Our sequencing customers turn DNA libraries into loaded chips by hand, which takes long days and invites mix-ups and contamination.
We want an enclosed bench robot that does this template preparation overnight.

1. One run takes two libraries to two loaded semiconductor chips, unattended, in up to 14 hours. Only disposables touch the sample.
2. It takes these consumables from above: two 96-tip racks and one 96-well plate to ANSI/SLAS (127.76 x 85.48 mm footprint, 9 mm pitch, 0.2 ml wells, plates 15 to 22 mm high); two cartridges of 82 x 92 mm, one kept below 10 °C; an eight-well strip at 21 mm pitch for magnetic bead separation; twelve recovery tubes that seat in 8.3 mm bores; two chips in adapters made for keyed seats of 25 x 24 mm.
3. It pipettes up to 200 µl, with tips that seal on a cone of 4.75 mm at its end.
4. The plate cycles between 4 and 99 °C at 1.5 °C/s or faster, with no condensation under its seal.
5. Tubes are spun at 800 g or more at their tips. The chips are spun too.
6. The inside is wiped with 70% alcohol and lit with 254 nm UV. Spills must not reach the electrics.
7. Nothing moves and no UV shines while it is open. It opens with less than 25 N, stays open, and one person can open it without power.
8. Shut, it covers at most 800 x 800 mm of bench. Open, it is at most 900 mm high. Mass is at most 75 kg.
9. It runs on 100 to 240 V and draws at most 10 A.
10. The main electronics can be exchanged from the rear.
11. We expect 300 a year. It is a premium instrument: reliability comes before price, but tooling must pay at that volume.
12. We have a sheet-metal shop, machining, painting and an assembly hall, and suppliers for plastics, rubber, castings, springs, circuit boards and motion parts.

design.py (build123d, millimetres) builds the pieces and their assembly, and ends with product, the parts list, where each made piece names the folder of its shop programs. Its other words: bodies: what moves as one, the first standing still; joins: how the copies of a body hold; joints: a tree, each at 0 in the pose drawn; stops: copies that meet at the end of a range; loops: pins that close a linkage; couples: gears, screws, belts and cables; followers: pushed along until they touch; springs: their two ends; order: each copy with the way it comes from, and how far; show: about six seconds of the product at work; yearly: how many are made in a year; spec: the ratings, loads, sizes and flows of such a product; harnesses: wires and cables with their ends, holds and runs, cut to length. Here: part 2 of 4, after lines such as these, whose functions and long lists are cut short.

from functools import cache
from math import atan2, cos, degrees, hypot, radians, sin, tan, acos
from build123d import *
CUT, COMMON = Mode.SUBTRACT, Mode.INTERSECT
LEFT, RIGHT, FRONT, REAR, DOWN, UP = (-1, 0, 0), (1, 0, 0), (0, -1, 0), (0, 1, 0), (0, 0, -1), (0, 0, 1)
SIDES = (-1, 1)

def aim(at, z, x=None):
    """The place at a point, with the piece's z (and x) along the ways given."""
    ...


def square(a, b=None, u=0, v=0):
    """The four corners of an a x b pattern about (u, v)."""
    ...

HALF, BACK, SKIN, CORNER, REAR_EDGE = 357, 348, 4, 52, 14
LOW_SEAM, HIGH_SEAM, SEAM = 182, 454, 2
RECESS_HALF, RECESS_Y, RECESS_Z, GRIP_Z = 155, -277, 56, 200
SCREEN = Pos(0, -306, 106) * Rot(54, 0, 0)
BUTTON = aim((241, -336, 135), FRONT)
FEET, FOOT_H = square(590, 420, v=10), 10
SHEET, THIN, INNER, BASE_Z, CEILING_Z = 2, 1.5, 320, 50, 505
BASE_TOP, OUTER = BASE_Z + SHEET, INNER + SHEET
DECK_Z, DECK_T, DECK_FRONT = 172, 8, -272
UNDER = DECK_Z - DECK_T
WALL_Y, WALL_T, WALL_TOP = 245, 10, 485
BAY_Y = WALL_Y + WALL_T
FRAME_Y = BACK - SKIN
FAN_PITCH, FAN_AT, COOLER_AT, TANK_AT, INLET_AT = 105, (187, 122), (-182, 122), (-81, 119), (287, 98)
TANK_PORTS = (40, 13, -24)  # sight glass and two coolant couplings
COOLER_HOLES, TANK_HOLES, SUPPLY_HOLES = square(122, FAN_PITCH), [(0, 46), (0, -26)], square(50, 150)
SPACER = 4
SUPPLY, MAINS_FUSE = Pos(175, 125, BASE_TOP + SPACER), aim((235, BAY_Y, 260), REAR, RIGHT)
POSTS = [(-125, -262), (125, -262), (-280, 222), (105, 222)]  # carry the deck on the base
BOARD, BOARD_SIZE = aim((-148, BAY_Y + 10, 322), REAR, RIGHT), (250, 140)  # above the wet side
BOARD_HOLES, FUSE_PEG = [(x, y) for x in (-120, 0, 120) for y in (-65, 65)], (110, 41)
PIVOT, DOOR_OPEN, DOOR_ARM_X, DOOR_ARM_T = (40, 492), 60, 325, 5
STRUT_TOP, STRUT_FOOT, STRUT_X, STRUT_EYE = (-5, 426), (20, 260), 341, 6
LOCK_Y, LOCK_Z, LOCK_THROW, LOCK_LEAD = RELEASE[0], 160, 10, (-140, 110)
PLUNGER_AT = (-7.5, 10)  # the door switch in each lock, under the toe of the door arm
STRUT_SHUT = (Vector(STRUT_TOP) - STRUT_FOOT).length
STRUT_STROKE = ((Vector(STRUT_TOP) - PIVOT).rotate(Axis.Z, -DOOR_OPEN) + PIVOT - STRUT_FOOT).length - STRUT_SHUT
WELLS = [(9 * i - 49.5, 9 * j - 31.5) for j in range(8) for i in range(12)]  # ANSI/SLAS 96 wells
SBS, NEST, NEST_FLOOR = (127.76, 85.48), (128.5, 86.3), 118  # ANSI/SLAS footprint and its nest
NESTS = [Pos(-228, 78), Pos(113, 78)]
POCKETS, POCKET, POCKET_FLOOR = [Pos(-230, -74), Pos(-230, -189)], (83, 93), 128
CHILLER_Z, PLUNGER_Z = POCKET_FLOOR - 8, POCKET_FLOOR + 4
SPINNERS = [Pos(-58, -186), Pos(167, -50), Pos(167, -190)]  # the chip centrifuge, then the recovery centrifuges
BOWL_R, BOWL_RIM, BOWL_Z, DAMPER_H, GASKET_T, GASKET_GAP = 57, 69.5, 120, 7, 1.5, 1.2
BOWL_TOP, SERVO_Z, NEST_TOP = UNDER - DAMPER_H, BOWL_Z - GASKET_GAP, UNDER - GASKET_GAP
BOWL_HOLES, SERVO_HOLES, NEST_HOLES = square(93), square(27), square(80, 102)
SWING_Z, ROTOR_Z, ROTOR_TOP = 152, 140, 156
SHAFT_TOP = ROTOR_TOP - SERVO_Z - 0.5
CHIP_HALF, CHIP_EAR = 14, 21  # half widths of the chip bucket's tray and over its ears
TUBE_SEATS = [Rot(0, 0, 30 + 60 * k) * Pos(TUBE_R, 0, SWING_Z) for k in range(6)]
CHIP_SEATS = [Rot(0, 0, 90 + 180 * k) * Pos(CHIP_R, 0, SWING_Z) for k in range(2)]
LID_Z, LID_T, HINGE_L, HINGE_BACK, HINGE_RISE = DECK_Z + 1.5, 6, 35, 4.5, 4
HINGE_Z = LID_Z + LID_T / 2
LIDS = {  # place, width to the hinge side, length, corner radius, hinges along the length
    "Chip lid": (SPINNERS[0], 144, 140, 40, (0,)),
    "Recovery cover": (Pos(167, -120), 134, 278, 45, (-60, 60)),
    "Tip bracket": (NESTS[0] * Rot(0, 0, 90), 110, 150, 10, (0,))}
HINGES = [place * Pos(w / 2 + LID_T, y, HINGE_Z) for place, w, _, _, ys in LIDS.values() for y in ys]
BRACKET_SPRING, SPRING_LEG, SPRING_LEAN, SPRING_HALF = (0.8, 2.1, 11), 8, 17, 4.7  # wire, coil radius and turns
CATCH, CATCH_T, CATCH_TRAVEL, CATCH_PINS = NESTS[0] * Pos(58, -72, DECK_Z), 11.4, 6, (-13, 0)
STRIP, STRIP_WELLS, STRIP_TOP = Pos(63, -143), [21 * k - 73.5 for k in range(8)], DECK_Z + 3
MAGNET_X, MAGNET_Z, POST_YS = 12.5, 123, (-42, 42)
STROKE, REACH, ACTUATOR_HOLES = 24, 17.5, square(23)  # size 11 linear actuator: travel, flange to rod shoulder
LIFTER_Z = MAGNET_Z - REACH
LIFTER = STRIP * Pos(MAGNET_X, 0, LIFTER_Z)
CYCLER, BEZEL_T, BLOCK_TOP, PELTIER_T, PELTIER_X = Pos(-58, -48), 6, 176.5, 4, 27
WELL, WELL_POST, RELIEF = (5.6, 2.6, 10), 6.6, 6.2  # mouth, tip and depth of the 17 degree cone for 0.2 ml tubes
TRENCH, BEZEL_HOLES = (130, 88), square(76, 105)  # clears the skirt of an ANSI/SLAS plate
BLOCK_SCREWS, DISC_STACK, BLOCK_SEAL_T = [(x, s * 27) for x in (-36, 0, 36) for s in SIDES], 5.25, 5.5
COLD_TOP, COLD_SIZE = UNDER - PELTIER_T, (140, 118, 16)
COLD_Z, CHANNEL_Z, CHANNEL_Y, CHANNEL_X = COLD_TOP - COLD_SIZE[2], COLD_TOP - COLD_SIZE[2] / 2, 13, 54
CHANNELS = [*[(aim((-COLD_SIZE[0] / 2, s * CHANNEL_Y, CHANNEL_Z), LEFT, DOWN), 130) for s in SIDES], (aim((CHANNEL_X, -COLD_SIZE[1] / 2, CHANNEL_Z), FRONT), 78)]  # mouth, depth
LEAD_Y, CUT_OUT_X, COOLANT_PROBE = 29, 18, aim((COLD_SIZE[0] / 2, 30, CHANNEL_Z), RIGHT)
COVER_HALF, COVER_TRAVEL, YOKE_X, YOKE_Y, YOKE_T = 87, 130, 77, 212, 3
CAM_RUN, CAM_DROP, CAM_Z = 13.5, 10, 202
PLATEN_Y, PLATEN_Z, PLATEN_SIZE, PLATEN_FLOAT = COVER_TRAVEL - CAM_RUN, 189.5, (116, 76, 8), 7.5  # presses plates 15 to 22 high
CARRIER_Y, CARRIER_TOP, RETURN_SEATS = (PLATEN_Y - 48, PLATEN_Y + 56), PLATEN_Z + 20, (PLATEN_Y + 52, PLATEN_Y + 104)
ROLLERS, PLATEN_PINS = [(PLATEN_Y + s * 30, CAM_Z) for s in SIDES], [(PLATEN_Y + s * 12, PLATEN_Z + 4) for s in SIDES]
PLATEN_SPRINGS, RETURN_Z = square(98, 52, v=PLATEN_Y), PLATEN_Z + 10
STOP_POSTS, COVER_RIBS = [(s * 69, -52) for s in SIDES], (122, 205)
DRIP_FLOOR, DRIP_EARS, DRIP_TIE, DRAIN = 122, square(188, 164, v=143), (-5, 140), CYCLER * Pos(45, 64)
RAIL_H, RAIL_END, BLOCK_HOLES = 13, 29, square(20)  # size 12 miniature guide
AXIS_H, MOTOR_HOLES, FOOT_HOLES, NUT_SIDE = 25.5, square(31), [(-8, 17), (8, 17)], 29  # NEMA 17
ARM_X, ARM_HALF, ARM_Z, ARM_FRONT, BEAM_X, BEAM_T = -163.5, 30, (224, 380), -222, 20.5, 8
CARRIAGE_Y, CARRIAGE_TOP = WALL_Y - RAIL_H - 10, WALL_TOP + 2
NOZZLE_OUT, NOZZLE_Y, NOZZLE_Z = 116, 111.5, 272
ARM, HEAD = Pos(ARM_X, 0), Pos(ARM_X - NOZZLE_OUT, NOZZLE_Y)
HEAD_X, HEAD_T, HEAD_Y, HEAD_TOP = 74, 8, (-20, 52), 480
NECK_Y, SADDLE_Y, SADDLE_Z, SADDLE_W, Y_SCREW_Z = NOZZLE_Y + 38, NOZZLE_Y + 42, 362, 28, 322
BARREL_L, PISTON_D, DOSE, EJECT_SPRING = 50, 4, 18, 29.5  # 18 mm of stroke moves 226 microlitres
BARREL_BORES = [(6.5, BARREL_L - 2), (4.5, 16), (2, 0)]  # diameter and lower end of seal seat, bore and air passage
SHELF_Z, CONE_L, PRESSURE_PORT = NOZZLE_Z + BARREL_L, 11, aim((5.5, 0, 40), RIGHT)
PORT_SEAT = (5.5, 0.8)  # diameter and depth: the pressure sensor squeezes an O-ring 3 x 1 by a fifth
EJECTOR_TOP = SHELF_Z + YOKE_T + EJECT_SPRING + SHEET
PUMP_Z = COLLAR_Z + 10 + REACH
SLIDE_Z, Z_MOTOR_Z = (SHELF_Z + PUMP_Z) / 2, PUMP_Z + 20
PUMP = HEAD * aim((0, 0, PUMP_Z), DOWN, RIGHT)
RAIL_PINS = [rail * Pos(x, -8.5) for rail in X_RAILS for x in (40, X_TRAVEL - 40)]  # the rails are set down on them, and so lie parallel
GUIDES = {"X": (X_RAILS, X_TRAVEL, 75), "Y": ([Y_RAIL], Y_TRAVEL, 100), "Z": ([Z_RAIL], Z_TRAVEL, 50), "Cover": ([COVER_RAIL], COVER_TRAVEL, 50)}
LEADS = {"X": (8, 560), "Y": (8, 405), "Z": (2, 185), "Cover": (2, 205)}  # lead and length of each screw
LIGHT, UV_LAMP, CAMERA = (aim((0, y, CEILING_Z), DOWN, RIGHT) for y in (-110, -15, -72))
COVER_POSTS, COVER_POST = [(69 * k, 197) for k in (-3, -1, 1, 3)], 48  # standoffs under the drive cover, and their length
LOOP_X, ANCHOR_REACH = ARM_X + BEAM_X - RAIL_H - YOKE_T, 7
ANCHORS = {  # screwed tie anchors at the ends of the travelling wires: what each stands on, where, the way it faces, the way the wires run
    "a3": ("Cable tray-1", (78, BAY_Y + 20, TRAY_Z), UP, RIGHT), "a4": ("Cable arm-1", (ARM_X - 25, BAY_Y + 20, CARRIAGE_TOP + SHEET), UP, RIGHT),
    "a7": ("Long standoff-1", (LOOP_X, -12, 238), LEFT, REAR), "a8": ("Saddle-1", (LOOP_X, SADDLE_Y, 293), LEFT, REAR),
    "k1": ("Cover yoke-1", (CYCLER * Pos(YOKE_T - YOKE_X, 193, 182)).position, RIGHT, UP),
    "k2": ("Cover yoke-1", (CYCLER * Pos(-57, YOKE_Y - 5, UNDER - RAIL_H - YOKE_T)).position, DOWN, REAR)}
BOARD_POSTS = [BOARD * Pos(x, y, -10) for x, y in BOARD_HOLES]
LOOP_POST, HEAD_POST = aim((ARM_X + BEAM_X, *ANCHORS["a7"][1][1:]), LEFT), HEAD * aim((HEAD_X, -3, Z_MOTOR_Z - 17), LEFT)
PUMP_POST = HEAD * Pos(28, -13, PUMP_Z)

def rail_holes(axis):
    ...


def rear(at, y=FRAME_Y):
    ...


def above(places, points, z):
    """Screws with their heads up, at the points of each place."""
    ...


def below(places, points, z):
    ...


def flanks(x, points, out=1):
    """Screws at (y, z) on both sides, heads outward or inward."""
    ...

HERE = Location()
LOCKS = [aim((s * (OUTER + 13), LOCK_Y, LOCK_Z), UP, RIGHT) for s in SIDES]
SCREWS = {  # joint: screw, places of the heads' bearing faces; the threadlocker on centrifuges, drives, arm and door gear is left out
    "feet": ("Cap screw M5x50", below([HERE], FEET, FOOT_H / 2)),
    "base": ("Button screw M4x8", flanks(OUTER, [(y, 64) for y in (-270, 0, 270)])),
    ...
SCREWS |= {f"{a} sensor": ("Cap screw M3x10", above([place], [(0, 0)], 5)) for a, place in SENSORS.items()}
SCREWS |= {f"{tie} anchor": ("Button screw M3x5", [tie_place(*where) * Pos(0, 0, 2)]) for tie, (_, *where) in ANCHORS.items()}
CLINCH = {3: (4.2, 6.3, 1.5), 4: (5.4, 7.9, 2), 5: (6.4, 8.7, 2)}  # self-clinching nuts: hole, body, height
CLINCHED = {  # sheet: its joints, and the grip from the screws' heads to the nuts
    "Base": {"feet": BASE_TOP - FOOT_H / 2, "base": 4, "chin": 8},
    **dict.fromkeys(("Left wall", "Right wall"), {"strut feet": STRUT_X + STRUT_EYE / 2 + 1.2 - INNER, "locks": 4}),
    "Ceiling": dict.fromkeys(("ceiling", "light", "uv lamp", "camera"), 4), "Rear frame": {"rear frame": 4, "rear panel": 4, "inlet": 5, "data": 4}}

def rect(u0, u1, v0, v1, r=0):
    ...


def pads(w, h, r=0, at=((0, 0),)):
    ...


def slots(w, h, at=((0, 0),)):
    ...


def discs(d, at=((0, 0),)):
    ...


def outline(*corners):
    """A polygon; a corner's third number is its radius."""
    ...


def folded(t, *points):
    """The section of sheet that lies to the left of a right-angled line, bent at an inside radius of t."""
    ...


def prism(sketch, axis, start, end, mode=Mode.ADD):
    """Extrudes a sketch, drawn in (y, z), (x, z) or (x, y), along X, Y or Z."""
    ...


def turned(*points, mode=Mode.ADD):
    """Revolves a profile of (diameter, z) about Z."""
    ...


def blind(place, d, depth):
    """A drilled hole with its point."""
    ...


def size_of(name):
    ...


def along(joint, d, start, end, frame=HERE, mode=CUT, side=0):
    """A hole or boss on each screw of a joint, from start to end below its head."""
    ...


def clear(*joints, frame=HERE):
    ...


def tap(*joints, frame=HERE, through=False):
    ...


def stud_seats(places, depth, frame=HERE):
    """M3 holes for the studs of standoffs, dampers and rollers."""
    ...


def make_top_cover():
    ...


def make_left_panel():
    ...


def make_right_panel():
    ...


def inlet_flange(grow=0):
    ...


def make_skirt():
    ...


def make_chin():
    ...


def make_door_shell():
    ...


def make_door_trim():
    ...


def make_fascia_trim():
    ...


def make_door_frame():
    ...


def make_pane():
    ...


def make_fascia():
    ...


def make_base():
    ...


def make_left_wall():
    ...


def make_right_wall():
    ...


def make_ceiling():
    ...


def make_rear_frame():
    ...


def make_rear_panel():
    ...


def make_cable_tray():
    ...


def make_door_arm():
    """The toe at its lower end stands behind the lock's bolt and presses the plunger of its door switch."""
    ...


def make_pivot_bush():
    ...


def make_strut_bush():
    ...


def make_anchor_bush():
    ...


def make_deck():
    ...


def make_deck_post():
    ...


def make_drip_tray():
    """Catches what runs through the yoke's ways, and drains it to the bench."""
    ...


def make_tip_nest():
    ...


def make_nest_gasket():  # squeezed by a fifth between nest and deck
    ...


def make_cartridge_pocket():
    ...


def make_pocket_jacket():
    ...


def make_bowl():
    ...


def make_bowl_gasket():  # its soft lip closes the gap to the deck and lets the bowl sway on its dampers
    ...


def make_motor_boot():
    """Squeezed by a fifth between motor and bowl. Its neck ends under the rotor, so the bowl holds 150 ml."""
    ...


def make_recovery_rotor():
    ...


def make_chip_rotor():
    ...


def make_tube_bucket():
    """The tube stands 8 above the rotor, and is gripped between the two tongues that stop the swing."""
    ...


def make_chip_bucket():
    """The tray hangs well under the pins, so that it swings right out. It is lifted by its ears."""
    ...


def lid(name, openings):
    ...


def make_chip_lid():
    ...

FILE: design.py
def make_recovery_cover():
    tee = outline((-13, -48, 4), (13, -48, 4), (13, 48, 4), (-13, 48, 4), (-13, 13, 4), (-50, 13, 4), (-50, -13, 4), (-13, -13, 4))
    return lid("Recovery cover", [LIDS["Recovery cover"][0].inverse() * place * tee for place in SPINNERS[1:]])


def make_tip_bracket():
    place, w, *_ = LIDS["Tip bracket"]
    pin = w / 2 + LID_T
    with BuildPart() as p:
        add(lid("Tip bracket", pads(78, 118, 4) + rect(pin - HINGE_BACK, pin + 9, -7, 7, 1.1)))
        blind(aim((pin - HINGE_BACK, -SPRING_HALF, HINGE_Z), RIGHT), 2.5, 6)  # takes the spring's leg
    return p.part


def spring_tip(side):
    return (Rot(0, side * SPRING_LEAN, 0) * Pos(side * SPRING_LEG, side * SPRING_HALF, BRACKET_SPRING[1])).position


def make_bracket_spring():  # raises the tip bracket with 54 N mm against the 31 of its weight
    wire, r, _ = BRACKET_SPRING
    with BuildPart() as p:
        prism(discs(2 * r + wire) - discs(2 * r - wire), "Y", -SPRING_HALF - wire / 4, SPRING_HALF + wire / 4)
        for s in SIDES:
            extrude(Rot(0, s * SPRING_LEAN, 0) * aim((s * 0.3, s * SPRING_HALF, r), (s, 0, 0)) * discs(wire), SPRING_LEG - 0.3)
    return p.part


def make_hinge_block():
    with BuildPart() as p:
        prism(pads(17.5, HINGE_L, 2, [(5.75, 0)]) - rect(-9, 2, -12.2, 12.2) - rect(0, HINGE_BACK, -14.2, 14.2, 2.1), "Z", DECK_Z - HINGE_Z, HINGE_RISE)
        prism(discs(3), "Y", -HINGE_L, HINGE_L, CUT)
        prism(discs(2.5, [(SPRING_HALF, 0)]), "X", 0, 11, CUT)  # takes the leg of the tip bracket's spring
        clear("hinges", frame=HINGES[0])
        along("hinges", 6, -4, 0, HINGES[0])
    return p.part


def make_tip_catch():
    with BuildPart() as p:
        prism(rect(-11, 11, -20, 21, 3), "Z", 0, CATCH_T)
        prism(rect(-12, 12, 16, 22), "Z", 0, LID_Z + LID_T + 0.2 - DECK_Z, CUT)
        prism(pads(4.3, 4 + CATCH_TRAVEL, 1.7, [(0, y + CATCH_TRAVEL / 2) for y in CATCH_PINS]), "Z", 0, CATCH_T, CUT)
    return p.part


def make_strip_holder():
    with BuildPart() as p:
        prism(rect(-13, 23, -90, 90, 5), "Z", DECK_Z, STRIP_TOP)
        prism(pads(12, 162, 4), "Z", STRIP_TOP - 34, DECK_Z)
        prism(discs(8.1, [(0, y) for y in STRIP_WELLS]), "Z", STRIP_TOP - 30, STRIP_TOP, CUT)
        clear("strip", frame=STRIP)
    return p.part


def make_magnet_bar():
    with BuildPart() as p:
        prism(pads(12, 160, 2) - discs(6, [(0, y) for y in POST_YS]) - discs(3), "Z", 0, 12)
        prism(discs(6.1, [(y, 6) for y in STRIP_WELLS]), "X", -6, -3, CUT)
    return p.part


def make_guide_post():
    with BuildPart() as p:
        prism(discs(5.92), "Z", LIFTER_Z + YOKE_T, UNDER)
        tap("strip", "lifter plate", frame=STRIP * Pos(MAGNET_X, POST_YS[0]))
    return p.part


def make_lifter_plate():
    with BuildPart() as p:
        prism(pads(34, 98, 4) - discs(22.3), "Z", 0, YOKE_T)
        clear("lifter", "lifter plate", frame=LIFTER)
    return p.part


# Thermal cycler
def make_thermal_block():
    """Drilled out between its wells to 125 J/K, so that it ramps at about 2 K/s."""
    mouth, tip, depth = WELL
    gaps = [(9 * i, 9 * j) for i in range(-6, 7) for j in range(-4, 5) if (9 * i, 9 * j) not in (*BLOCK_SCREWS, (0, 0))]
    with BuildPart() as p:
        prism(pads(110, 74, 3), "Z", UNDER, BLOCK_TOP - depth - 1)
        prism(pads(99 + WELL_POST, 63 + WELL_POST, 1) - discs(RELIEF, gaps), "Z", BLOCK_TOP - depth - 1, BLOCK_TOP)
        tap("block", frame=CYCLER)
        prism(discs(2.1), "Z", UNDER, UNDER + 10.5, CUT)  # for the thermistor
        with Locations(*[(x, y, BLOCK_TOP - depth / 2) for x, y in WELLS]):
            Cone(tip / 2, mouth / 2, depth, mode=CUT)
    return p.part


def make_block_seal():  # closed-cell foam, squeezed by a quarter under the block's rim and under the deck
    with BuildPart() as p:
        prism(pads(COLD_SIZE[0], TRENCH[1] + 10, 5) - pads(2 * PELTIER_X + 50.4, 66, 1), "Z", 0, BLOCK_SEAL_T)
    return p.part


def make_cold_plate():
    """Coolant runs through its drilled channels and takes the modules' heat to the radiator."""
    with BuildPart() as p:
        leads = discs(8, [(-PELTIER_X, LEAD_Y), (PELTIER_X, LEAD_Y), (CUT_OUT_X, -LEAD_Y)]) + discs(4.5)
        prism(pads(*COLD_SIZE[:2], 8) - rect(-11, 11, 50, 70, 4.2) - leads, "Z", COLD_Z, COLD_TOP)
        for mouth, depth in CHANNELS:
            extrude(mouth * discs(9), -depth, mode=CUT)
            extrude(mouth * discs(10), -10, mode=CUT)  # M10 x 1
        extrude(COOLANT_PROBE * discs(2.1), -11, mode=CUT)
        tap("bezel", frame=CYCLER)
        clear("block", frame=CYCLER)
    return p.part


def make_cycler_bezel():
    with BuildPart() as p:
        ways = pads(7, 90, 3.2, [(s * (YOKE_X - 1.5), 25) for s in SIDES])
        prism(rect(-COVER_HALF, COVER_HALF, -62, 60, 4) - pads(*TRENCH, 4.5) - ways - discs(6.2, STOP_POSTS), "Z", DECK_Z, DECK_Z + BEZEL_T)
        prism(pads(64, 112, 10), "Z", DECK_Z + 2, DECK_Z + BEZEL_T, CUT)  # finger scoops
        clear("bezel", frame=CYCLER)
    return p.part


def make_cover_yoke():
    """Its slanted slots cam the carrier's rollers down once that has met the stop posts."""
    with BuildPart() as p:
        low = UNDER - RAIL_H - YOKE_T
        prism(folded(YOKE_T, (-YOKE_X, 210), (-YOKE_X, low), (YOKE_X, low), (YOKE_X, 210)), "Y", 76, YOKE_Y + 15)
        prism(outline((60, 140), (YOKE_Y - 15, 140), (YOKE_Y - 15, 174, 3), (116, 174, 2), (116, 184, 3), (60, 184)), "X", -90, 90, CUT)
        with BuildSketch(Plane.YZ), Locations(*[Pos(y + CAM_RUN / 2, z - CAM_DROP / 2) * Rot(0, 0, -degrees(atan2(CAM_DROP, CAM_RUN))) for y, z in ROLLERS]):
            SlotCenterToCenter(hypot(CAM_RUN, CAM_DROP), 6.2)
        extrude(amount=90, both=True, mode=CUT)
        clear("Cover block", frame=CYCLER)
        tap("Cover nut", "heated cover", "k1 anchor", "k2 anchor", frame=CYCLER)
    return p.part


def make_platen_carrier():
    """An insulating box, open below, that keeps fingers and the cover off the hot platen."""
    half = YOKE_X - YOKE_T - 1
    with BuildPart() as p:
        prism(rect(-half, half, *CARRIER_Y, 2), "Z", PLATEN_Z, CARRIER_TOP)
        prism(pads(*TRENCH, 4.5, [(0, PLATEN_Y)]), "Z", PLATEN_Z, CARRIER_TOP - 3, CUT)
        prism(pads(4.2, 4.5 + PLATEN_FLOAT, 2, [(y, z + PLATEN_FLOAT / 2 + 0.25) for y, z in PLATEN_PINS]), "X", -half, half, CUT)
        stud_seats(flanks(half, ROLLERS), 9)
        blind(rear((0, RETURN_Z), CARRIER_Y[1]), 15.5, CARRIER_Y[1] - RETURN_SEATS[0])
        prism(discs(10, [(-25, PLATEN_Z + 11)]), "Y", PLATEN_Y, CARRIER_Y[1], CUT)  # passes the heater's leads
    return p.part


def make_platen():  # four preloaded springs press it on the plate with 56 to 98 N
    w, h, t = PLATEN_SIZE
    with BuildPart() as p:
        prism(pads(w, h, 2, [(0, PLATEN_Y)]), "Z", PLATEN_Z, PLATEN_Z + t)
        prism(discs(12, PLATEN_SPRINGS), "Z", PLATEN_Z + 2, PLATEN_Z + t, CUT)
        for place in flanks(w / 2, PLATEN_PINS):
            blind(place, 4, 10)
    return p.part


def make_heated_cover():
    with BuildPart() as p:
        prism(rect(-COVER_HALF, COVER_HALF, 65, 232, 5), "Z", 180, 214)
        fillet(p.faces().sort_by(Axis.Z)[-1].edges(), 4)
        prism(rect(3 - COVER_HALF, COVER_HALF - 3, 68, 229, 2), "Z", 180, 211, CUT)
        prism(rect(-YOKE_X, YOKE_X, 170, 202, 3), "Y", 60, 70, CUT)
        prism(pads(8, 11, at=[(s * (YOKE_X + 4), y) for s in SIDES for y in COVER_RIBS]), "Z", 194, 212)
        along("heated cover", 6, -6, 0, CYCLER)
        clear("heated cover", frame=CYCLER)
        prism(rect(-9, 9, RETURN_SEATS[1], 230), "Z", RETURN_Z - 9, 212)  # spring seat
        prism(discs(12, [(0, RETURN_Z)]), "Y", RETURN_SEATS[1] - 3, RETURN_SEATS[1])
    return p.part


# Arm and pipette
def make_back_wall():
    with BuildPart() as p:
        prism(rect(-INNER, INNER, DECK_Z, WALL_TOP) - pads(30, 24, 8, [(-296, 200)]), "Y", WALL_Y, BAY_Y)
        tap("X rail", "X sensor", through=True)
        tap("back wall", "back wall foot", "tray", "mains fuse")
        stud_seats(BOARD_POSTS, 6.8)
        for place in RAIL_PINS:
            extrude(place * discs(5), -WALL_T, mode=CUT)
    return p.part


def make_motor_bracket():
    with BuildPart() as p:
        prism(folded(YOKE_T, (-AXIS_H, 24), (-AXIS_H, 0), (21, 0)), "X", -21, 21)
        prism(discs(22.3) + discs(3.4, MOTOR_HOLES), "Z", 0, YOKE_T, CUT)  # NEMA 17
        prism(discs(3.4, FOOT_HOLES), "Y", -AXIS_H, 0, CUT)
    return p.part


def make_drive_cover():
    top = DECK_Z + COVER_POST + THIN
    with BuildPart() as p:
        prism(folded(THIN, (CARRIAGE_Y - 2, top), (189, top), (189, DECK_Z + 0.5)), "X", 1 - INNER, INNER - 1)
        clear("drive cover")
    return p.part


def make_carriage():
    with BuildPart() as p:
        prism(rect(-ARM_HALF, ARM_HALF, 178, CARRIAGE_TOP, 2), "Y", CARRIAGE_Y, WALL_Y - RAIL_H)
        clear("X block", "beam", frame=ARM)
        along("X block", 6, -5, 0, ARM)
        tap("X nut", frame=ARM, through=True)
        tap("cable arm", frame=ARM)
    return p.part


def make_cable_arm():
    with BuildPart() as p:
        prism(rect(-ARM_HALF, 10, CARRIAGE_Y, BAY_Y + 30, 2), "Z", CARRIAGE_TOP, CARRIAGE_TOP + SHEET)
        clear("cable arm", frame=ARM)
        tap("a4 anchor", frame=ARM)
    return p.part


def make_beam():
    with BuildPart() as p:
        prism(rect(ARM_FRONT, CARRIAGE_Y, ARM_Z[0] + THIN, ARM_Z[1] - 4), "X", BEAM_X, BEAM_X + BEAM_T)
        tap("Y rail", "Y bracket", "Y sensor", "outer cover", "arm cap", frame=ARM, through=True)
        tap("beam", "end plate", "inner cover", frame=ARM)
        stud_seats([LOOP_POST], BEAM_T, ARM)
    return p.part


def make_end_plate():
    with BuildPart() as p:
        prism(rect(-17, 29.5, Y_SCREW_Z - 20, Y_SCREW_Z + 20, 3) - discs(10, [(BEAM_X - AXIS_H, Y_SCREW_Z)]), "Y", ARM_FRONT - SHEET, ARM_FRONT)
        clear("end plate", frame=ARM)
    return p.part


def make_outer_arm_cover():
    with BuildPart() as p:
        prism(folded(THIN, (ARM_HALF, ARM_Z[0] + 2), (ARM_HALF, ARM_Z[1]), (-20, ARM_Z[1])), "Y", ARM_FRONT, CARRIAGE_Y - 12)
        clear("outer cover", frame=ARM)
        along("arm cap", 3.4, 0, 10, ARM)
    return p.part


def make_inner_arm_cover():
    with BuildPart() as p:
        prism(folded(THIN, (-ARM_HALF, SADDLE_Z - 9), (-ARM_HALF, ARM_Z[0]), (ARM_HALF, ARM_Z[0])), "Y", ARM_FRONT, CARRIAGE_Y - 1)
        clear("inner cover", frame=ARM)
    return p.part


def make_arm_cap():
    with BuildPart() as p:
        prism(rect(-ARM_HALF - 3, ARM_HALF + 3, ARM_Z[0] - 6, ARM_Z[1] + 4, 7), "Y", ARM_FRONT - 14, ARM_FRONT + 14)
        fillet(p.faces().sort_by(Axis.Y)[0].edges(), 5)
        prism(rect(-ARM_HALF - 0.3, ARM_HALF, ARM_Z[0] - 2, ARM_Z[1] + 0.3), "Y", ARM_FRONT - 10, 0, CUT)
        clear("arm cap", frame=ARM)
    return p.part


def make_saddle():
    seat, (y0, y1) = BEAM_X - RAIL_H, (NECK_Y + s * SADDLE_W / 2 for s in SIDES)
    with BuildPart() as p:
        prism(rect(y0, SADDLE_Y + 18, 286, SADDLE_Z + 14), "X", seat, seat - YOKE_T)
        prism(rect(y0, SADDLE_Y + 18, SADDLE_Z - 18, SADDLE_Z + 14), "X", seat, seat - 7)
        prism(rect(y0, y1, SADDLE_Z - 6, SADDLE_Z + 6), "X", seat, HEAD_X + HEAD_T - NOZZLE_OUT)
        clear("Y block", "Y nut", frame=ARM)
        tap("head plate", "a8 anchor", frame=ARM)
    return p.part


def make_head_plate():
    with BuildPart() as p:
        prism(rect(*HEAD_Y, ARM_Z[0], HEAD_TOP - 4, 2) - pads(56, 26, 4.2, [(HEAD_Y[0], Z_MOTOR_Z)]), "X", HEAD_X, HEAD_X + HEAD_T)  # the wires lie in the notch
        clear("head plate", frame=HEAD)
        tap("Z rail", "Z bracket", "Z sensor", frame=HEAD, through=True)
        tap("head cover", frame=HEAD)
        stud_seats([HEAD_POST], HEAD_T, HEAD)
    return p.part


def make_head_cover():
    (y0, y1), back = HEAD_Y, HEAD_X + HEAD_T
    with BuildPart() as p:
        prism(rect(-27, back + 10, y0 - 3, y1 + 3, 6), "Z", ARM_Z[0], HEAD_TOP)
        fillet(p.faces().sort_by(Axis.Z)[-1].edges(), 3)
        prism(rect(-24, back + 20, y0, y1, 3), "Z", ARM_Z[0], HEAD_TOP - 3, CUT)
        prism(rect(-40, 34, 200, 300, 5) + rect(back, 120, 200, 500), "Y", -40, 70, CUT)
        clear("head cover", frame=HEAD)
    return p.part


def make_pipette_slide():
    back = HEAD_X - RAIL_H
    with BuildPart() as p:
        prism(folded(YOKE_T, (-17, SHELF_Z), (back, SHELF_Z), (back, PUMP_Z), (-17, PUMP_Z)), "Y", -17, 17)
        prism(rect(0, NUT_SIDE + 16, SLIDE_Z - 12, SLIDE_Z + 12, 2), "X", back - YOKE_T, back)
        prism(discs(PISTON_D + 0.6) + rect(-18, -13, -7.5, 7.5), "Z", SHELF_Z, SLIDE_Z, CUT)  # the notch keeps the ejector from turning
        prism(slots(24.3, 22.3) + slots(4.9, 2.9, ACTUATOR_HOLES), "Z", SLIDE_Z, PUMP_Z, CUT)  # the actuator is set in line with the barrel
        clear("Z block", frame=HEAD)
        tap("Z nut", "barrel", frame=HEAD)
        prism(discs(7, [(33, -4)]), "Z", SHELF_Z, PUMP_Z, CUT)  # passes the pressure sensor's leads
        stud_seats([PUMP_POST], YOKE_T, HEAD)
    return p.part


def make_barrel():
    with BuildPart() as p:
        turned((0, 0), (4.75, 0), (4.75 + 0.07 * CONE_L, CONE_L), (11, CONE_L), (11, BARREL_L - 3), (25, BARREL_L - 3), (25, BARREL_L), (0, BARREL_L))  # cone for 200 microlitre tips
        for d, z in BARREL_BORES:
            prism(discs(d), "Z", z, BARREL_L, CUT)
        extrude(PRESSURE_PORT * discs(3), -5.5, mode=CUT)
        extrude(PRESSURE_PORT * discs(PORT_SEAT[0]), -PORT_SEAT[1], mode=CUT)
        clear("barrel", frame=HEAD * Pos(0, 0, NOZZLE_Z))
    return p.part


def make_piston():
    with BuildPart() as p:
        turned((0, -58), (PISTON_D - 1, -58), (PISTON_D, -56.5), (PISTON_D, 0), (9, 0), (9, 10), (3, 10), (3, 4), (2.5, 4), (2.5, 3), (0, 3))
    return p.part


def make_ejector():
    with BuildPart() as p:
        prism(folded(SHEET, (6, EJECTOR_TOP), (-16, EJECTOR_TOP), (-16, NOZZLE_Z + CONE_L - SHEET), (6, NOZZLE_Z + CONE_L - SHEET)), "Y", -7, 7)
        prism(discs(5.8), "Z", NOZZLE_Z, SHELF_Z, CUT)
        prism(discs(PISTON_D + 0.3), "Z", SHELF_Z, EJECTOR_TOP, CUT)
    return p.part


def ring(outer, inner, length):
    with BuildPart() as p:
        prism(discs(outer) - discs(inner) if inner else discs(outer), "Z", 0, length)
    return p.part


SPRINGS = {  # wire, outside, fitted length
    "ejector": (0.5, 6.5, EJECT_SPRING), "platen": (0.9, 11.5, CARRIER_TOP - PLATEN_Z - 5), "return": (0.9, 15, RETURN_SEATS[1] - RETURN_SEATS[0])}


def coil(wire, outer, length):
    return ring(outer, outer - 2 * wire, length)


def make_ejector_spring():
    return coil(*SPRINGS["ejector"])


def make_platen_spring():
    return coil(*SPRINGS["platen"])


def make_return_spring():
    return coil(*SPRINGS["return"])


def make_controller():
    with BuildPart() as p:
        prism(pads(*BOARD_SIZE) - discs(3.2, BOARD_HOLES) - discs(2.4, [FUSE_PEG]), "Z", 0, 1.6)
    return p.part


# Bought parts
@cache
def screw(name):
    d, length = size_of(name)
    head = {"Cap": [(d, 0), (1.5 * d + 1, 0), (1.5 * d + 1, d), (0, d)], "Countersunk": [(d, -0.62 * d), (2.24 * d, 0), (0, 0)],
            "Button": [(d, 0), (1.9 * d, 0), (1.9 * d, 0.55 * d, 0.45 * d), (0, 0.55 * d)],
            "Tapping": [(d, 0), (1.9 * d, 0), (1.9 * d, 0.83 * d, 0.35 * d), (0, 0.83 * d)]}[name.split()[0]]
    with BuildPart() as p:
        turned((0, -length), *([(0.2 * d, -length), (d, 0.8 * d - length)] if "Tapping" in name else [(d, -length)]), *head)
        with BuildSketch(Plane.XY.offset(head[-1][1])):
            RegularPolygon(0.35 * d, 6, major_radius=False)
        extrude(amount=-0.4 * d, mode=CUT)
    return p.part


def screws(name):
    return [place * screw(name) for kind, places in SCREWS.values() if kind == name for place in places]


def nut(d, flats, height):
    with BuildPart() as p:
        with BuildSketch():
            RegularPolygon(flats / 2, 6, major_radius=False)
            Circle(d / 2, mode=CUT)
        extrude(amount=height)
    return p.part


def round_part(*points):
    with BuildPart() as p:
        turned(*points)
    return p.part


def knurled_pin(d, length, knurl):
    """The knurl as it sits in its hole."""
    return round_part((0, 0), (d + 0.08, 0), (d + 0.08, knurl), (d, knurl), (d, length), (0, length))


PINS = {"Bucket pin": (2.5, 12, 7), "Hinge pin": (3, HINGE_L, 3), "Platen pin": (4, 22, 8), "Stop post": (6, 36, 8)}  # diameter, length, knurled length
NUT_SEATS = [(sheet, int(size_of(SCREWS[joint][0])[0]), place * Pos(0, 0, -grip) * Rot(180, 0, 0)) for sheet, joints in CLINCHED.items() for joint, grip in joints.items()
             for place in SCREWS[joint][1] if "wall" not in sheet or (place.position.X > 0) == ("Right" in sheet)]


def clinch_nuts(d):
    hole, outer, height = CLINCH[d]
    piece = round_part((d, -0.9), (hole, -0.9), (hole, 0), (outer, 0), (outer, height), (d, height))
    return [place * piece for _, size, place in NUT_SEATS if size == d]


def home_sensor():
    """Its face stands 1 from the slide that it senses."""
    with BuildPart() as p:
        prism(rect(-4, 20, -5, 5) - discs(3.4), "Z", 0, 5)
        prism(rect(8, 20, -5, 5), "Z", 0, RAIL_H - 1)
    return p.part


def slab(w, h, t):
    with BuildPart() as p:
        prism(pads(w, h), "Z", 0, t)
    return p.part


def rail(axis):  # of the holes at 25 only those with screws are drawn
    travel = GUIDES[axis][1]
    with BuildPart() as p:
        prism(rect(-RAIL_END, travel + RAIL_END, -6, 6) - discs(3.5, rail_holes(axis)), "Z", 0, 8)
        prism(discs(6, rail_holes(axis)), "Z", 3.5, 8, CUT)
        prism(pads(2, 2, at=[(-6, 5.5), (6, 5.5)]), "X", -RAIL_END, travel + RAIL_END, CUT)
        prism(pads(6, 8, at=[(3 - RAIL_END, 0), (travel + RAIL_END - 3, 0)]), "Z", 8, 12)  # end stops
    return p.part


def rail_block():
    with BuildPart() as p:
        prism(rect(-13.5, 13.5, 3, RAIL_H) - (rect(-6.03, 6.03, 0, 8.03) - pads(2, 1.94, at=[(-6.03, 5.5), (6.03, 5.5)])), "X", 6 - RAIL_END, RAIL_END - 6)
        prism(discs(3, BLOCK_HOLES), "Z", RAIL_H - 3.5, RAIL_H, CUT)
    return p.part


def stepper():
    with BuildPart() as p:
        prism(pads(42, 42, 5), "Z", -34, 0)
        prism(discs(22), "Z", 0, 2)
        prism(discs(5.05), "Z", -30, 2, CUT)
        prism(discs(3, MOTOR_HOLES), "Z", -5, 0, CUT)
    return p.part


def lead_screw(axis):
    length = LEADS[axis][1]
    return round_part((0, -30), (5, -30), (5, 2.05), (8, 2.05), (8, length), (0, length))


def lead_nut():
    with BuildPart() as p:
        prism(pads(30, 19) - discs(8), "Z", -10, 10)
        prism(discs(3.4, [(-10, 0), (10, 0)]), "Y", -10, 10, CUT)
        prism(discs(6, [(-10, 0), (10, 0)]), "Y", 4.5, 10, CUT)
    return p.part


def actuator():
    with BuildPart() as p:
        prism(pads(28, 28, 3), "Z", -32, 0)
        turned((0, 0), (22, 0), (22, 2), (10, 2), (10, 16), (0, 16))
        turned((0, -18), (8, -18), (8, STROKE - 15), (5.05, STROKE - 15), (5.05, 16), (0, 16), mode=CUT)
        prism(discs(2.5, ACTUATOR_HOLES), "Z", -4, 0, CUT)
    return p.part


def servo():
    with BuildPart() as p:
        prism(pads(57, 57, 8), "Z", -56, 0)
        prism(discs(21.9), "Z", 0, 2)
        prism(discs(8.05), "Z", -50, 2, CUT)
        prism(discs(4, SERVO_HOLES), "Z", -8, 0, CUT)
    return p.part


def servo_shaft():
    seat, top = ROTOR_Z - SERVO_Z, SHAFT_TOP
    with BuildPart() as p:
        turned((0, -50), (8, -50), (8, 2.05), (12, 2.05), (12, seat), (7.98, seat), (7.98, top), (4, top), (4, top - 11), (0, top - 11))
        prism(rect(3, 4.8, -0.99, 0.99), "Z", seat + 1, top - 2)
    return p.part


def fan():
    with BuildPart() as p:
        prism(pads(120, 120, 6) - discs(114) - discs(4, square(FAN_PITCH)), "Z", -25, 0)
        prism(discs(46), "Z", -23, 0)
        prism(pads(116, 5) + pads(5, 116), "Z", -3, 0)
        with Locations((0, 0, -13)), PolarLocations(37, 7):
            Box(34, 28, 1.5, rotation=(35, 0, 0))
    return p.part


def strut_tube():
    with BuildPart() as p:
        prism(discs(16) + rect(-4, 4, 0, 16) - discs(8), "X", -STRUT_EYE / 2, STRUT_EYE / 2)
        turned((0, 14), (19, 14), (19, 133), (8.05, 133), (8.05, 45 + STRUT_STROKE), (12, 45 + STRUT_STROKE), (12, 38), (0, 38))
    return p.part


def strut_rod():
    with BuildPart() as p:
        turned((0, 40), (11.9, 40), (11.9, 45), (8, 45), (8, STRUT_SHUT - 12), (5, STRUT_SHUT - 6), (0, STRUT_SHUT - 6))
        prism(Pos(0, STRUT_SHUT) * (discs(16) - discs(8)), "X", -STRUT_EYE / 2, STRUT_EYE / 2)
    return p.part


def lock(side):
    with BuildPart() as p:
        prism(pads(26, 28), "Z", -58, 0)
        prism(rect(-26, 26, -35, -15) - discs(4.5, [(-20, -25), (20, -25)]), "X", -side * 13, -side * 11)
        prism(pads(22.1, 10.1), "Z", -12 - LOCK_THROW, 0, CUT)
        prism(rect(-13, 13, -58, -51) + pads(3.1, 120, at=[(-side * 9.5, 0)]), "Y", -2.05, 2.05, CUT)
        for d, top in (4.1, 0), (5.6, -4):
            prism(discs(d, [(side * PLUNGER_AT[0], PLUNGER_AT[1])]), "Z", -10, top, CUT)
    return p.part


def lock_bolt(side):
    """Bevelled in front, so that the door slams shut. A flat key, 10 x 3, pushed in through the skirt wedges its tail down and stays there."""
    tail = [(-11, -12), (-11, -65), (13, -65), (13, -62), (-4, -51), (-8, -51), (-8, -12)]
    with BuildPart() as p:
        prism(outline((-5, -12), (5, -12), (5, 11), (4, 11), (-5, 4)), "X", -11, 11)
        prism(outline(*[(side * x, z) for x, z in tail]), "Y", -2, 2)
    return p.part


def panel_computer():
    with BuildPart() as p:
        prism(pads(155, 93, 1), "Z", -20, -0.5)
        prism(pads(165, 100, 1), "Z", -10, -SKIN - 0.5)  # 7 inch module behind the window
        prism(pads(194, 60, 3) - discs(3.4, square(184, 50)), "Z", -12, -10)
        prism(pads(130, 50, 3), "Z", -26, -20)
    return p.part


def power_supply():
    with BuildPart() as p:
        prism(pads(115, 215, 2), "Z", 0, 50)
        tap("supply", frame=SUPPLY)
    return p.part


def radiator():
    with BuildPart() as p:
        prism(pads(132, 120, 4), "Z", -52, 0)
        prism(pads(104, 7, at=[(0, 9 * k) for k in range(-5, 6)]), "Z", -27, 0, CUT)
        prism(discs(112) - discs(46), "Z", -52, -27, CUT)
        tap("radiator", frame=rear(COOLER_AT, FRAME_Y - SHEET))
    return p.part


def coolant_pump():
    with BuildPart() as p:
        prism(pads(44, 106, 4), "Z", -46, 0)
        prism(discs(16, [(0, -TANK_PORTS[0])]), "Z", 0, 3)
        couplings = [(0, -z) for z in TANK_PORTS[1:]]
        prism(discs(16, couplings) - discs(8, couplings), "Z", 0, 8)
        tap("tank", frame=rear(TANK_AT, FRAME_Y - SHEET))
    return p.part


def mains_inlet():
    with BuildPart() as p:
        prism(inlet_flange() - discs(3.4, [(-20, 0), (20, 0)]), "Z", 0, 3)
        prism(pads(27.5, 20.5, 2), "Z", -40, 0)
        prism(outline((-12.2, 8.2), (-12.2, -3.5), (-7.5, -8.2), (7.5, -8.2), (12.2, -3.5), (12.2, 8.2)), "Z", -14, 3, CUT)  # IEC 60320 C14
        prism(pads(2, 4, at=[(-7, 2), (0, -2), (7, 2)]), "Z", -14, -1)
    return p.part


def data_socket(w, h):
    with BuildPart() as p:
        prism(pads(20, 38, 2) - discs(3.4, [(0, -15), (0, 15)]), "Z", 0, 2)
        prism(pads(16.5, 19.5, 1), "Z", -30, 0)
        prism(pads(w, h), "Z", -10, 2, CUT)
    return p.part


def fitting(joint, place, foot, housing, height):
    """A lamp or camera on its mounting flange."""
    with BuildPart() as p:
        prism(foot, "Z", 0, 2)
        prism(housing, "Z", 0, height)
        clear(joint, frame=place)
    return p.part


def uv_lamp():
    with BuildPart() as p:
        add(fitting("uv lamp", UV_LAMP, rect(-270, 270, -12, 24), pads(20, 24, 3, [(-260, 0), (260, 0)]), 21))
        prism(discs(16, [(0, 12)]), "X", -250, 250)
        prism(rect(-270, 270, -12, -11), "Z", 0, 23)  # the reflector shades the cable arm's slot
    return p.part


def water_block():
    with BuildPart() as p:
        prism(pads(40, 40), "Z", -14, 0)
        prism(pads(60, 12, 3) - discs(3.4, [(-26, 0), (26, 0)]), "Z", -4, 0)
    return p.part


def tip_rack():
    with BuildPart() as p:
        prism(pads(*SBS, 3), "Z", 0, 55.3)
        prism(pads(122, 80, 2), "Z", 0, 52, CUT)
        prism(pads(116, 76, 2), "Z", 54.5, 56, CUT)
        prism(discs(5.8, WELLS), "Z", 52, 55, CUT)
    return p.part


def slit_bush():
    with BuildPart() as p:
        turned((8.1, -1), (12, -1), (12, 0), (10, 0), (10, SHEET), (10.8, SHEET), (10, SHEET + 1), (8.1, SHEET + 1))
        prism(rect(0, 7, -1.3, 1.3), "Z", -1, SHEET + 1, CUT)
    return p.part


def bridge(y, z):
    """The loop that takes a cable tie; the cable runs along y."""
    return Pos(y, z) * (rect(-4, 4, 0, 3) - rect(-2, 2, 0, 1.8))


def tie_mount():
    with BuildPart() as p:
        prism(pads(12, 12, 1), "Z", 0, 1)
        prism(bridge(0, 1), "X", -2.5, 2.5)
    return p.part


def tie_anchor():
    with BuildPart() as p:
        prism(rect(-4.5, 4.5, -4, ANCHOR_REACH + 4, 1) - discs(3.4), "Z", 0, 2)
        prism(bridge(ANCHOR_REACH, 2), "X", -2.5, 2.5)
    return p.part


STANDOFFS = {"Standoff": 10, "Long standoff": 16, "Cover standoff": COVER_POST}


def standoff(name):
    return nut(3, 5.5, STANDOFFS[name]) + round_part((0, -6), (3, -6), (3, 0), (4, 0), (4, 3), (0, 3))


def peltier():
    """Its leads are bent down beside it."""
    with BuildPart() as p:
        prism(pads(50, 50), "Z", 0, PELTIER_T)
        prism(rect(-3, 3, 25, LEAD_Y + 1.5), "Z", 0.5, PELTIER_T - 0.5)
    return p.part


def elbow():
    with BuildPart() as p:
        turned((0, -6), (10, -6), (10, 0), (13, 0), (13, 5), (11, 5), (11, 17), (0, 17))
        prism(discs(10, [(0, 11)]), "X", 0, 18)
        prism(discs(5), "Z", -6, 14, CUT)
        prism(discs(4, [(0, 11)]), "X", 0, 18, CUT)
    return p.part


STRUTS = [aim((s * STRUT_X, *STRUT_FOOT), Vector(0, *STRUT_TOP) - (0, *STRUT_FOOT), RIGHT) for s in SIDES]
TUBE_BUCKETS = [place * seat for place in SPINNERS[1:] for seat in TUBE_SEATS]
CHIP_BUCKETS = [SPINNERS[0] * seat for seat in CHIP_SEATS]
CHILLER = POCKETS[0] * Pos(0, 0, CHILLER_Z - PELTIER_T)
PROBES = [CYCLER * aim((0, 0, UNDER), DOWN, RIGHT), POCKETS[0] * aim((0, POCKET[1] / 2 + 6, CHILLER_Z + 4), REAR), CYCLER * COOLANT_PROBE]
PELTIERS, CUT_OUT = [CYCLER * Pos(s * PELTIER_X, 0, COLD_TOP) for s in SIDES], CYCLER * Pos(CUT_OUT_X, -LEAD_Y, UNDER - 3.4)
HEATER = CYCLER * Pos(0, PLATEN_Y, PLATEN_Z + PLATEN_SIZE[2])
PLUNGERS = [place * Pos(s * PLUNGER_AT[0], PLUNGER_AT[1]) for s, place in zip(SIDES, LOCKS)]

TIES = {  # cable tie mounts: what each sticks to, where, the way it faces, the way the cable runs
    **{name: ("Base-1", (x, y, BASE_TOP), UP, way) for name, (x, y, way) in {
        "l0": (-258, 170, REAR), "l1": (-265, 25, REAR), "l2": (-280, -80, REAR), "c0": (-48, 180, REAR), "c1": (-58, 40, REAR), "m0": (-150, 150, RIGHT), "m1": (25, 25, REAR),
        "m2": (25, -100, REAR), "r0": (-125, 205, RIGHT), "r1": (65, 25, REAR), "r2": (122, -90, REAR), "r3": (215, -120, RIGHT), "b1": (-95, 238, RIGHT), "b2": (40, 295, RIGHT),
        "f1": (-305, 130, REAR), "f2": (-305, -170, REAR), "f3": (-130, -245, RIGHT), "d1": (88, 150, REAR), "d2": (95, -150, REAR), "p1": (250, 265, RIGHT),
        "h1": (-232, 130, REAR), "h2": (-200, 100, REAR), "n0": (-70, 180, REAR), "n1": (-110, 45, REAR)}.items()},
    **{name: ("Back wall-1", (x, BAY_Y, 182), REAR, UP) for name, x in {"w3": -258, "w4": -200, "w5": -172, "w6": -145, "w9": -64, "w2": -48, "w1": 140, "p2": 235}.items()},
    **{name: ("Back wall-1", (x, BAY_Y, z), REAR, RIGHT) for name, x, z in (("v1", 20, 215), ("a1", 10, 375), ("a2", 110, 370))},
    "s2": ("Left wall-1", (-INNER, 295, 140), RIGHT, UP), "s1": ("Left wall-1", (-INNER, 295, 300), RIGHT, UP), "s3": ("Left wall-1", (-INNER, 275, 415), RIGHT, UP),
    "e1": ("Right wall-1", (INNER, 215, 105), LEFT, REAR),
    **{name: ("Ceiling-1", (-290, y, CEILING_Z), DOWN, REAR) for name, y in (("s4", 215), ("s4b", 120), ("s5", 30))},
    "a5": ("Carriage-1", (ARM_X, CARRIAGE_Y, 440), FRONT, UP), "a6": ("Carriage-1", (ARM_X, CARRIAGE_Y, 355), FRONT, UP),
    "a6b": ("Beam-1", (ARM_X + BEAM_X, 140, 236), LEFT, REAR), "a9": ("Head plate-1", (HEAD * Pos(HEAD_X + HEAD_T, 45, 392)).position, RIGHT, UP),
    "a8b": ("Saddle-1", (ARM_X - ARM_HALF + 8, NECK_Y + SADDLE_W / 2, SADDLE_Z), REAR, UP)}
MOUNTS = {tie: f"{name}-{k}" for name, ties in (("Tie mount", TIES), ("Tie anchor", ANCHORS)) for k, tie in enumerate(ties, 1)}

if __name__ == "__main__":
    guide_block, motor, snap_bush = rail_block(), stepper(), slit_bush()
    actuator_rod = round_part((0, -18), (7.9, -18), (7.9, -15), (5, -15), (5, REACH), (3, REACH), (3, REACH + 5), (0, REACH + 5))
    plunger = round_part((0, -9), (5.5, -9), (5.5, -7), (4, -7), (4, 3, 1.5), (0, 3))
    rod_down = [place * Pos(0, 0, STRUT_SHUT) * Rot(180, 0, 0) for place in STRUTS]

    def at(places, piece):
        return [place * piece for place in places]

    def under(*joints, depth):
        return [place * Pos(0, 0, -depth) for joint in joints for place in SCREWS[joint][1]]

    assembly = Compound(children=[
        HERE * make_base(),  # Base-1
        HERE * make_left_wall(),  # Left wall-1
        HERE * make_right_wall(),  # Right wall-1
        HERE * make_back_wall(),  # Back wall-1
        HERE * make_ceiling(),  # Ceiling-1
        HERE * make_rear_frame(),  # Rear frame-1
        HERE * make_rear_panel(),  # Rear panel-1
        HERE * make_cable_tray(),  # Cable tray-1
        HERE * make_top_cover(),  # Top cover-1
        HERE * make_left_panel(),  # Left panel-1
        HERE * make_right_panel(),  # Right panel-1
        HERE * make_skirt(),  # Skirt-1
        HERE * make_chin(),  # Chin-1
        HERE * make_fascia(),  # Fascia-1
        HERE * make_fascia_trim(),  # Fascia trim-1
        *at(above([HERE], FEET, 0), round_part((11, 0), (26, 0), (30, FOOT_H), (5.5, FOOT_H), (5.5, FOOT_H / 2), (11, FOOT_H / 2))),  # Foot
        SCREEN * panel_computer(),  # Touchscreen computer-1
        BUTTON * round_part((0, -30), (19, -30), (19, 0), (22, 0), (22, 2), (20, 3.5), (15.1, 3.5), (15.1, -5.5), (0, -5.5)),  # Power switch-1
        BUTTON * Pos(0, 0, -4) * ring(15, 0, 8),  # Power button-1
        BUTTON * Pos(0, 0, -10) * nut(19, 22, 3),  # Switch nut-1
        HERE * make_door_shell(),  # Door shell-1
        HERE * make_door_frame(),  # Door frame-1
        HERE * make_door_trim(),  # Door trim-1
        HERE * make_pane(),  # Pane-1
        *at([Pos(-2 * DOOR_ARM_X - DOOR_ARM_T, 0), HERE], make_door_arm()),  # Door arm
        *at(under("door arms", depth=DOOR_ARM_T + 8), ring(6.5, 4, 8)),  # Threaded insert
        *at(flanks(OUTER, [PIVOT]), make_pivot_bush()),  # Pivot bush
        *at(flanks(DOOR_ARM_X + DOOR_ARM_T, [STRUT_TOP]), make_strut_bush()),  # Strut bush
        *at(flanks(OUTER, [STRUT_FOOT]), make_anchor_bush()),  # Anchor bush
        *at(under("pivots", "strut tops", "strut feet", depth=1), ring(10, 5.3, 1)),  # Washer M5
        *at(flanks(INNER - SHEET, [PIVOT], -1), nut(5, 8, 4.7) + ring(7, 5, 6.2)),  # Lock nut M5
        *clinch_nuts(3),  # Clinch nut M3
        *clinch_nuts(4),  # Clinch nut M4
        *clinch_nuts(5),  # Clinch nut M5
        *at(rod_down, strut_tube()),  # Gas strut
        *at(rod_down, strut_rod()),  # Gas strut rod
        LOCKS[0] * lock(-1),  # Left lock-1
        LOCKS[0] * lock_bolt(-1),  # Left lock bolt-1
        PLUNGERS[0] * plunger,  # Left lock plunger-1
        LOCKS[1] * lock(1),  # Right lock-1
        LOCKS[1] * lock_bolt(1),  # Right lock bolt-1
        PLUNGERS[1] * plunger,  # Right lock plunger-1
        *at([*flanks(INNER, [LOCK_LEAD]), DRAIN * aim((0, 0, BASE_TOP), DOWN)], snap_bush),  # Grommet
        HERE * make_deck(),  # Deck-1
        *at(map(Pos, POSTS), make_deck_post()),  # Deck post
        aim((0, DECK_FRONT, DECK_Z - 3), FRONT, RIGHT) * slab(2 * INNER - 2, 6, GASKET_T),  # Deck seal-1
        CYCLER * make_drip_tray(),  # Drip tray-1
        *at(NESTS, make_tip_nest()),  # Tip nest
        *at(above(NESTS, [(0, 0)], UNDER - GASKET_T), make_nest_gasket()),  # Nest gasket
        NESTS[1] * Pos(0, 0, NEST_FLOOR) * tip_rack(),  # Tip rack-1
        LIDS["Tip bracket"][0] * make_tip_bracket(),  # Tip bracket-1
        HINGES[-1] * make_bracket_spring(),  # Bracket spring-1
        CATCH * make_tip_catch(),  # Tip catch-1
        *at(above([CATCH], [(0, y) for y in CATCH_PINS], 0), round_part((0, -5), (3, -5), (3, 0), (4, 0), (4, 12), (7, 12), (7, 15), (0, 15))),  # Shoulder screw
        *at(above([CATCH], [(0, y) for y in CATCH_PINS], CATCH_T), ring(9, 4.3, 0.6)),  # Wave washer
        *at(POCKETS, make_cartridge_pocket()),  # Cartridge pocket
        *at(POCKETS, make_pocket_jacket()),  # Pocket jacket
        *at([a * b for a in POCKETS for b in flanks(POCKET[0] / 2, [(0, PLUNGER_Z)])], round_part((0, -0.9), (1.7, -0.7), (3, 0), (5, 0), (5, 6), (0, 6))),  # Ball plunger
        CHILLER * slab(40, 40, PELTIER_T),  # Chiller Peltier-1
        CHILLER * water_block(),  # Water block-1
        CHILLER * Pos(0, 0, -18) * slab(16, 7, 4),  # Chiller cut-out-1
        *at(above(PROBES, [(0, 0)], -10), ring(2, 0, 10)),  # Thermistor
        *at(SPINNERS, make_bowl()),  # Bowl
        *at(above(SPINNERS, [(0, 0)], BOWL_TOP), make_bowl_gasket()),  # Bowl gasket
        *at(below(SPINNERS, BOWL_HOLES, UNDER), round_part((0, -4.5), (3, -4.5), (3, 0), (6, 0), (6, DAMPER_H), (3, DAMPER_H), (3, 3.2), (0, 3.2))),  # Damper
        *at(above(SPINNERS, [(0, 0)], BOWL_Z - GASKET_T), make_motor_boot()),  # Motor boot
        *at(under("servos", depth=0.8), ring(9, 4.3, 0.8)),  # Sealing washer
        *at(above(SPINNERS, [(0, 0)], SERVO_Z), servo()),  # Servo motor
        *at(above(SPINNERS, [(0, 0)], SERVO_Z), servo_shaft()),  # Servo shaft
        SPINNERS[0] * make_chip_rotor(),  # Chip rotor-1
        *at(SPINNERS[1:], make_recovery_rotor()),  # Recovery rotor
        *at(above(SPINNERS, [(0, 0)], ROTOR_TOP), ring(14.2, 4.1, 1)),  # Rotor washer
        *at(above(SPINNERS, [(0, 0)], ROTOR_TOP + 1), round_part((0, -10), (4, -10), (4, 0), (8, 0), (8, 6), (16, 6), (16, 9.5), (0, 9.5))),  # Rotor screw
        *at(TUBE_BUCKETS, make_tube_bucket()),  # Tube bucket
        *at(CHIP_BUCKETS, make_chip_bucket()),  # Chip bucket
        *at([place * aim((0, s * CHIP_HALF, 0), (0, s, 0)) for place in CHIP_BUCKETS for s in SIDES], knurled_pin(*PINS["Bucket pin"])),  # Bucket pin
        LIDS["Chip lid"][0] * make_chip_lid(),  # Chip lid-1
        LIDS["Recovery cover"][0] * make_recovery_cover(),  # Recovery cover-1
        *at(HINGES, make_hinge_block()),  # Hinge block
        *at([place * aim((0, HINGE_L / 2, 0), FRONT) for place in HINGES], knurled_pin(*PINS["Hinge pin"])),  # Hinge pin
        *at([place * Pos(5 - w / 2, 0, LID_Z) for place, w, *_ in LIDS.values()], round_part((0, 0), (0, -1.5), (8, -1.5), (8, 0))),  # Lid bumper
        *at([Pos(s * (RECESS_HALF + 6), -310, LOW_SEAM + SEAM / 2) for s in SIDES], round_part((0, 0), (0, -SEAM), (10, -SEAM), (10, 0))),  # Door bumper
        STRIP * make_strip_holder(),  # Strip holder-1
        *at(above([STRIP], [(MAGNET_X, y) for y in POST_YS], 0), make_guide_post()),  # Guide post
        STRIP * Pos(MAGNET_X, 0, MAGNET_Z) * make_magnet_bar(),  # Magnet bar-1
        *at([STRIP * aim((MAGNET_X - 6, y, MAGNET_Z + 6), RIGHT) for y in STRIP_WELLS], ring(6, 0, 3)),  # Magnet
        LIFTER * make_lifter_plate(),  # Lifter plate-1
        *at([LIFTER, PUMP], actuator()),  # Actuator
        *at([LIFTER, PUMP], actuator_rod),  # Actuator rod
        CYCLER * make_cold_plate(),  # Cold plate-1
        *at([CYCLER * mouth for mouth, _ in CHANNELS[:2]], elbow()),  # Hose elbow
        CYCLER * CHANNELS[2][0] * round_part((0, -8), (10, -8), (10, 0), (5, 0), (5, -4), (0, -4)),  # Screw plug-1
        *at(PELTIERS, peltier()),  # Cycler Peltier
        CYCLER * Pos(0, 0, COLD_TOP) * make_block_seal(),  # Block seal-1
        CYCLER * make_thermal_block(),  # Thermal block-1
        CUT_OUT * slab(8.5, 7.5, 3.4),  # Thermal cut-out-1
        *at(under("block", depth=DISC_STACK), ring(8, 3.2, DISC_STACK)),  # Disc spring stack
        *at([*above([CYCLER], BEZEL_HOLES, COLD_TOP), *above([SUPPLY], SUPPLY_HOLES, -SPACER)], ring(7, 4.2, SPACER)),  # Spacer
        CYCLER * make_cycler_bezel(),  # Cycler bezel-1
        *at(above([CYCLER], STOP_POSTS, UNDER), knurled_pin(*PINS["Stop post"])),  # Stop post
        *at(above([CYCLER], STOP_POSTS, DECK_Z + BEZEL_T), ring(8, 6, 22)),  # Post sleeve
        CYCLER * make_cover_yoke(),  # Cover yoke-1
        CYCLER * make_platen_carrier(),  # Platen carrier-1
        *at([CYCLER * place for place in flanks(YOKE_X - YOKE_T - 1, ROLLERS)], round_part((0, -6), (3, -6), (3, 0), (5, 0), (5, 0.5), (6, 0.5), (6, 4.5), (0, 4.5))),  # Cam roller
        CYCLER * rear((0, RETURN_Z), RETURN_SEATS[0]) * make_return_spring(),  # Return spring-1
        CYCLER * make_platen(),  # Platen-1
